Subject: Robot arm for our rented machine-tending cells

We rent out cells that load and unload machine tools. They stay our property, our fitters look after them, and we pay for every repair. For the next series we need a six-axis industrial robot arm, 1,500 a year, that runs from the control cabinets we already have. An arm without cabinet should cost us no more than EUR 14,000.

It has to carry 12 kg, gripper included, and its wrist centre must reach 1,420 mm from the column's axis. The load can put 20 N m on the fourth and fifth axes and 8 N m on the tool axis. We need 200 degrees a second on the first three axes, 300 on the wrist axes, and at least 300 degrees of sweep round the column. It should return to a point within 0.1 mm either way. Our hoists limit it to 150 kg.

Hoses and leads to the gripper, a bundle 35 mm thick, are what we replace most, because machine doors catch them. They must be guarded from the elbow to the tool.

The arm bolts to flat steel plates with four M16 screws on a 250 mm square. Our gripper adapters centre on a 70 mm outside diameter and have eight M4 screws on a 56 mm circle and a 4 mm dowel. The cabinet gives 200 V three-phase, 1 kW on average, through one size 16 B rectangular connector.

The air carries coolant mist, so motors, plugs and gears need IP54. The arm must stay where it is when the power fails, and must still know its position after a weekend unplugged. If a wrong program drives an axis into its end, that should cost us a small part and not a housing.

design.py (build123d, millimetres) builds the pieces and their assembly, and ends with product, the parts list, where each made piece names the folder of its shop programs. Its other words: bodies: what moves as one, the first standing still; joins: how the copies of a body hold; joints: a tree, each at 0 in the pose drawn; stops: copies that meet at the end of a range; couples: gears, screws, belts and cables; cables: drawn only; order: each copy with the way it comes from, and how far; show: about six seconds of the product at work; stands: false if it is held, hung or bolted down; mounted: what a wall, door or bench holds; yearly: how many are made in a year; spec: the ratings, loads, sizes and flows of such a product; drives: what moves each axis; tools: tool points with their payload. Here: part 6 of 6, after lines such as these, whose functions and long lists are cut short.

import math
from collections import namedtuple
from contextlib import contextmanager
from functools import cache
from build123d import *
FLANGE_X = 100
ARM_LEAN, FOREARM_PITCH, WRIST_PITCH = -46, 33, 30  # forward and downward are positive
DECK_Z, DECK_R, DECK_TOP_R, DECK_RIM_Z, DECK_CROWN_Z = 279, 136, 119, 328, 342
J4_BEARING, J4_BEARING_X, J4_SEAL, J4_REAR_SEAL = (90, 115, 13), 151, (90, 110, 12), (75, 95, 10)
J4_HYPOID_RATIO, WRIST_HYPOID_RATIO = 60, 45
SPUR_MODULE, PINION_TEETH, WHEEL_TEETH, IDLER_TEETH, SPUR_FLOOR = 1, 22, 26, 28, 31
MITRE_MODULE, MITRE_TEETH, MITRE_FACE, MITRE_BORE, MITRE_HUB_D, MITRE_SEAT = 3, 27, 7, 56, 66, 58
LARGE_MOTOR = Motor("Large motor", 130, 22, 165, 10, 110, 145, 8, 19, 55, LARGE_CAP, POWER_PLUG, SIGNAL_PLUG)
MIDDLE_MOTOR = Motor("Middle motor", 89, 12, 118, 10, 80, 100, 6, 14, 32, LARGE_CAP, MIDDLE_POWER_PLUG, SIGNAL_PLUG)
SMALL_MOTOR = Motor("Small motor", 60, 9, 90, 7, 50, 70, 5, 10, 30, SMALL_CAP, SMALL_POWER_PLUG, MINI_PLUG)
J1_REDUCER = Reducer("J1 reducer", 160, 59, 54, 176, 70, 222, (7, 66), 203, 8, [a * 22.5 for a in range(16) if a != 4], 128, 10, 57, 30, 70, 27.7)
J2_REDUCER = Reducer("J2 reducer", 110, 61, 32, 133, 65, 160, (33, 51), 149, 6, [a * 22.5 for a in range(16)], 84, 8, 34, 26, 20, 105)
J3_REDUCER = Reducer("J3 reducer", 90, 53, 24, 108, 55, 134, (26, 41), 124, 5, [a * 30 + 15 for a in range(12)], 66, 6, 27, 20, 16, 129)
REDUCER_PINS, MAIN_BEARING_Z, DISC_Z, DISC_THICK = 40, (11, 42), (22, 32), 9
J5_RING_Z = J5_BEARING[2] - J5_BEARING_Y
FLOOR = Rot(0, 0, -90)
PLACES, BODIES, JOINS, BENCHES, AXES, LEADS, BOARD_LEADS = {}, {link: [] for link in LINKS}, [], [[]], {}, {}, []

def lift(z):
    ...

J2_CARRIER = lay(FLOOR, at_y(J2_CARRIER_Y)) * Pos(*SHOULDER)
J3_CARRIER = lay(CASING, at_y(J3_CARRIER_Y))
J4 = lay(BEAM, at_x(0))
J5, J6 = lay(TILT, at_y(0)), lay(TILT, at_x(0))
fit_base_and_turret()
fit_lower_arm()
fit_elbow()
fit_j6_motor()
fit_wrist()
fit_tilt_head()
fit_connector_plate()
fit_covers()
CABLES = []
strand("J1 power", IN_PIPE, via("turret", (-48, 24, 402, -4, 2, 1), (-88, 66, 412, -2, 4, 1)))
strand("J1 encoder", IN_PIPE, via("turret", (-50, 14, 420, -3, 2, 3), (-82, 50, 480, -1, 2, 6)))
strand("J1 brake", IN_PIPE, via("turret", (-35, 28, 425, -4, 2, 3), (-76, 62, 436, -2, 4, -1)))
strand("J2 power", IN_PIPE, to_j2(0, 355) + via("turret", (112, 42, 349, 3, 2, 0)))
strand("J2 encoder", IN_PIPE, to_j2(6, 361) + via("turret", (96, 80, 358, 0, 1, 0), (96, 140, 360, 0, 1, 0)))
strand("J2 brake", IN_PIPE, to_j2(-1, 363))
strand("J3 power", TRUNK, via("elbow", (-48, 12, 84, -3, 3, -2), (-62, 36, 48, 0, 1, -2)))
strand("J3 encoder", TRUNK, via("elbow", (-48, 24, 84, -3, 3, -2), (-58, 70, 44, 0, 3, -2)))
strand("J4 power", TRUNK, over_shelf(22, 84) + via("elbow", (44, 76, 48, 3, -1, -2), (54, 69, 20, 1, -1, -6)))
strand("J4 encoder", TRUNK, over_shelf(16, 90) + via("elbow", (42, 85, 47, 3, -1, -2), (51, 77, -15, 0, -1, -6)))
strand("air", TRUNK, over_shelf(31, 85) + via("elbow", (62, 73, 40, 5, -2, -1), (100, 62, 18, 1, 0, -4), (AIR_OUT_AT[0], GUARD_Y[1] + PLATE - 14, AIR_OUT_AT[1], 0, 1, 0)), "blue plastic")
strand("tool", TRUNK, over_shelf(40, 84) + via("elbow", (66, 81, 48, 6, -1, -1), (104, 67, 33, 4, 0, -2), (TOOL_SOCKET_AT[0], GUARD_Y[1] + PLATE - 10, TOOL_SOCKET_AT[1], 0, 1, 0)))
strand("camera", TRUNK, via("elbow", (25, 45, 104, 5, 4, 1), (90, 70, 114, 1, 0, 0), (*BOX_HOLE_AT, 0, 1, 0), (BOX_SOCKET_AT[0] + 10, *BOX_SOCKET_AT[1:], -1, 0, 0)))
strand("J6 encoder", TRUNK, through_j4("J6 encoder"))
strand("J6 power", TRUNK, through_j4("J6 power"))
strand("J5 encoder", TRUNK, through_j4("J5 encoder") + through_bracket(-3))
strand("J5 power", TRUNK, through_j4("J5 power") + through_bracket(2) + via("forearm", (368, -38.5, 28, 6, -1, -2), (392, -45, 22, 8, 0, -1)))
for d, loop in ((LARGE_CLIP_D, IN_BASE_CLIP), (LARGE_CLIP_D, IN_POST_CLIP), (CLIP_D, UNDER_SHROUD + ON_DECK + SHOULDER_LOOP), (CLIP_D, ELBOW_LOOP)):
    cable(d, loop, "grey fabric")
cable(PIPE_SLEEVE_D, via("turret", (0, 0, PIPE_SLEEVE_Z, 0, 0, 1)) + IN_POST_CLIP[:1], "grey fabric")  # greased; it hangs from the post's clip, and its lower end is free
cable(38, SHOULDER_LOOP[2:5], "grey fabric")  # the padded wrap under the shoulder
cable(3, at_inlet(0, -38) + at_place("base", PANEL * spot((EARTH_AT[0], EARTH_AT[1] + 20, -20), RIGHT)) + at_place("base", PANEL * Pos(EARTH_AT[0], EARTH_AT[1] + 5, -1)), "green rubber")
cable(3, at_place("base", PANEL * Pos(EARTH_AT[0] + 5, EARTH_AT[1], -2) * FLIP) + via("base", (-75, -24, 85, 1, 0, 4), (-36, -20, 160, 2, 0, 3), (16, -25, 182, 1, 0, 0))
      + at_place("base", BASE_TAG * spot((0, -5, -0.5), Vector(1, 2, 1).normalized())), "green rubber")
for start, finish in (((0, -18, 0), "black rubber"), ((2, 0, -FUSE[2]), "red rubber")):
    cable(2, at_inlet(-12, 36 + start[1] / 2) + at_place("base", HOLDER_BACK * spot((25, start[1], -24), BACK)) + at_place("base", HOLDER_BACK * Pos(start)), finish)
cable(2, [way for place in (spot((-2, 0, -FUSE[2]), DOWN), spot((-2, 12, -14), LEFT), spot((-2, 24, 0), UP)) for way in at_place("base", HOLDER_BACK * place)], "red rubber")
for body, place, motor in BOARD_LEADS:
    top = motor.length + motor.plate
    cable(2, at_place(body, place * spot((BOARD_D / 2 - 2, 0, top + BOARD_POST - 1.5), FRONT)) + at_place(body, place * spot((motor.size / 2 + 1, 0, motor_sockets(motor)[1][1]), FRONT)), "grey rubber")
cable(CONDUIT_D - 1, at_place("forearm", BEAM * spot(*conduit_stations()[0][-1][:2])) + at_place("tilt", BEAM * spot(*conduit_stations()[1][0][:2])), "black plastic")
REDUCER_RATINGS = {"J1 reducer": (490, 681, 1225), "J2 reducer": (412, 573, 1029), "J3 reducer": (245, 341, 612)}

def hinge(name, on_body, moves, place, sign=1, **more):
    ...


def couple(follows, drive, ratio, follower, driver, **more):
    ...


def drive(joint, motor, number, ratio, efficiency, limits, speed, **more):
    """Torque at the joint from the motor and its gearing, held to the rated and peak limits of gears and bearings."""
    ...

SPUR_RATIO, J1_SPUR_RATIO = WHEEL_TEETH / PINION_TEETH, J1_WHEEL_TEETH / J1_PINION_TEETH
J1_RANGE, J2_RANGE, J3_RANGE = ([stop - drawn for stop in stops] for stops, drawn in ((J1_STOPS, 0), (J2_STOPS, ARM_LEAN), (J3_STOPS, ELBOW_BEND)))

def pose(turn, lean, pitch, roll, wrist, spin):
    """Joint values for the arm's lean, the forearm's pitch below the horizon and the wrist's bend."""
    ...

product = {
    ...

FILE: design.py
    # J1 to J3 run from stop to stop; the controller keeps J1 to 170 degrees either way, J2 from -90 to 160 and J3 from -180 to 85
    "joints": [
        hinge("J1", "base", "turret", FLOOR * lift(DECK_Z), range=J1_RANGE),
        hinge("J2", "turret", "lower arm", J2_CARRIER, -1, range=J2_RANGE),
        hinge("J3", "lower arm", "elbow", J3_CARRIER, -1, range=J3_RANGE),
        hinge("J4", "elbow", "forearm", J4 * lift(J4_BEARING_X), range=[-190, 190]),
        hinge("J5", "forearm", "tilt", J5, -1, range=[-140 - WRIST_PITCH, 140 - WRIST_PITCH]),
        hinge("J6", "tilt", "flange", J6 * lift(MITRE_SEAT), range=[-270, 270]),
        hinge("cross shaft", "tilt", "cross shaft", J5 * lift(J5_RING_Z)),
        *[hinge(name, body, name, place) for name, (body, place) in AXES.items()],
    ],
    "stops": [
        *[{"joint": "J1", "at": end, "between": ["Stop pin-1", "Base-1"]} for end in J1_RANGE],
        *[{"joint": "J2", "at": end, "between": ["Lower arm-1", f"Buffer-{k}"]} for k, end in enumerate(J2_RANGE, 1)],
        *[{"joint": "J3", "at": end, "between": ["Lower arm-1", "Buffer-3"]} for end in J3_RANGE],
    ],
    "couples": [
        couple("J1 input", "J1", J1_REDUCER.ratio, "J1 reducer input-1", "J1 reducer crank-1", unit=True),
        couple("J1 rotor", "J1 input", -J1_SPUR_RATIO, "J1 pinion-1", "J1 wheel-1"),
        *[couple(f"J2 crank {k}", "J2", -REDUCER_PINS, f"J2 reducer crank-{k}", "J2 reducer case-1", unit=True) for k in (1, 2, 3)],
        couple("J2 rotor", "J2 crank 1", J2_REDUCER.ratio / REDUCER_PINS, "J2 reducer input-1", "J2 reducer crank-1", unit=True),
        couple("J3 rotor", "J3", J3_REDUCER.ratio, "J3 reducer input-1", "J3 reducer crank-1", unit=True),
        couple("J4 pinion", "J4", J4_HYPOID_RATIO, "J4 hypoid pinion-1", "J4 ring gear-1", unit=True),
        couple("J4 rotor", "J4 pinion", SPUR_RATIO, "Motor pinion-1", "Spur wheel-1"),
        couple("J5 pinion", "J5", WRIST_HYPOID_RATIO, "J5 hypoid pinion-1", "J5 ring gear-1", unit=True),
        couple("J5 rotor", "J5 pinion", SPUR_RATIO, "Motor pinion-3", "Spur wheel-2"),
        couple("cross shaft", "J6", -1, "Mitre gear-1", "Mitre gear-2"),
        # This pinion truly turns with the sum of the cross shaft and J5, and the controller makes up for J5
        couple("J6 pinion", "cross shaft", WRIST_HYPOID_RATIO, "J6 hypoid pinion-1", "J6 ring gear-1", unit=True),
        couple("J6 idler", "J6 pinion", -WHEEL_TEETH / IDLER_TEETH, "Idler-1", "Spur wheel-3"),
        couple("J6 rotor", "J6 idler", IDLER_TEETH / PINION_TEETH, "Motor pinion-2", "Idler-1"),
    ],
    "drives": [
        drive("J1", LARGE_MOTOR, 1, J1_REDUCER.ratio * J1_SPUR_RATIO, 0.76, REDUCER_RATINGS["J1 reducer"][1:], 230),
        drive("J2", LARGE_MOTOR, 2, J2_REDUCER.ratio, 0.8, REDUCER_RATINGS["J2 reducer"][1:], 225),
        drive("J3", MIDDLE_MOTOR, 1, J3_REDUCER.ratio, 0.8, REDUCER_RATINGS["J3 reducer"][1:], 230),
        drive("J4", SMALL_MOTOR, 1, J4_HYPOID_RATIO * SPUR_RATIO, 0.65, (55, 80), 430),
        drive("J5", SMALL_MOTOR, 3, WRIST_HYPOID_RATIO * SPUR_RATIO, 0.65, (38, 55), 430),
        drive("J6", SMALL_MOTOR, 2, WRIST_HYPOID_RATIO * SPUR_RATIO, 0.6, (19, 28), 630, **{"with": "J5"}),
    ],
    "tools": [{"on": "Tool flange-1", "at": list((J6 * lift(FLANGE_X)).position), "payload_kg": 12}],
    # The cabinet holds the supplies, the six-axis amplifier, the contactors and the stop button; all of them reach the arm through the inlet.
    # Rails: 200 V three-phase from the amplifier, at peak 40 A each for J1 and J2, 16 A for J3 and 8 A each for J4 to J6;
    #   90 V DC, 1.5 A for the brakes; 5 V, 0.5 A for the encoders; 6 V from the four cells through a 0.2 A fuse, under 0.1 mA, which keeps their turn counts; 24 V, 1 A for the tool.
    # J1, J2: amplifier axes 1 and 2 by the "power" strands (4 x 1.5 mm2), the brake output by the "brake" strands (2 x 0.5 mm2).
    # J3 to J6: amplifier axes 3 to 6 and the brake output by the "power" strands (4 x 0.75 mm2 for J3, else 4 x 0.34 mm2, and a brake pair).
    # Encoder boards: the amplifier's RS-485 inputs, 5 V and the cells by the "encoder" strands (three pairs); the cells join them at the inlet.
    # Tool and camera sockets: the cabinet's robot I/O and camera port by the strands of those names.
    # Earth: the inlet's core has its own screw on the plate, a lead bonds the base to it, and each motor's core earths the link that carries it.
    # The stop button opens the contactors and the brake output, so that all six brakes close. The arm has no fan.
    "cables": CABLES,
    # The harness is laid into the opened clips before the covers go on; cables have no step of their own
    "order": BENCHES[0],
    "stands": False,
    "mounted": ["Base-1"],  # by four M16 bolts that belong to the floor and are left out
    "show": [
        {"move": pose(-70, 25, 28, 0, 62, 0), "seconds": 1.2},
        {"move": pose(-70, 48, 42, 0, 48, 90), "seconds": 0.8},
        {"move": pose(-70, 8, 25, 0, 65, 90), "seconds": 0.7},
        {"move": pose(105, -10, -10, 90, 50, -180), "seconds": 1.5},
        {"move": pose(105, 35, -5, 0, 5, -90), "seconds": 0.9},
        {"move": pose(0, ARM_LEAN, FOREARM_PITCH, 0, WRIST_PITCH, 0), "seconds": 1.3},
    ],
    "spec": {"grams": 130000, "volts": 200, "watts": 1000, "ip": 54},  # of the sealed motors, plugs and gear cases; base, forearm and junction box are open and drain
}
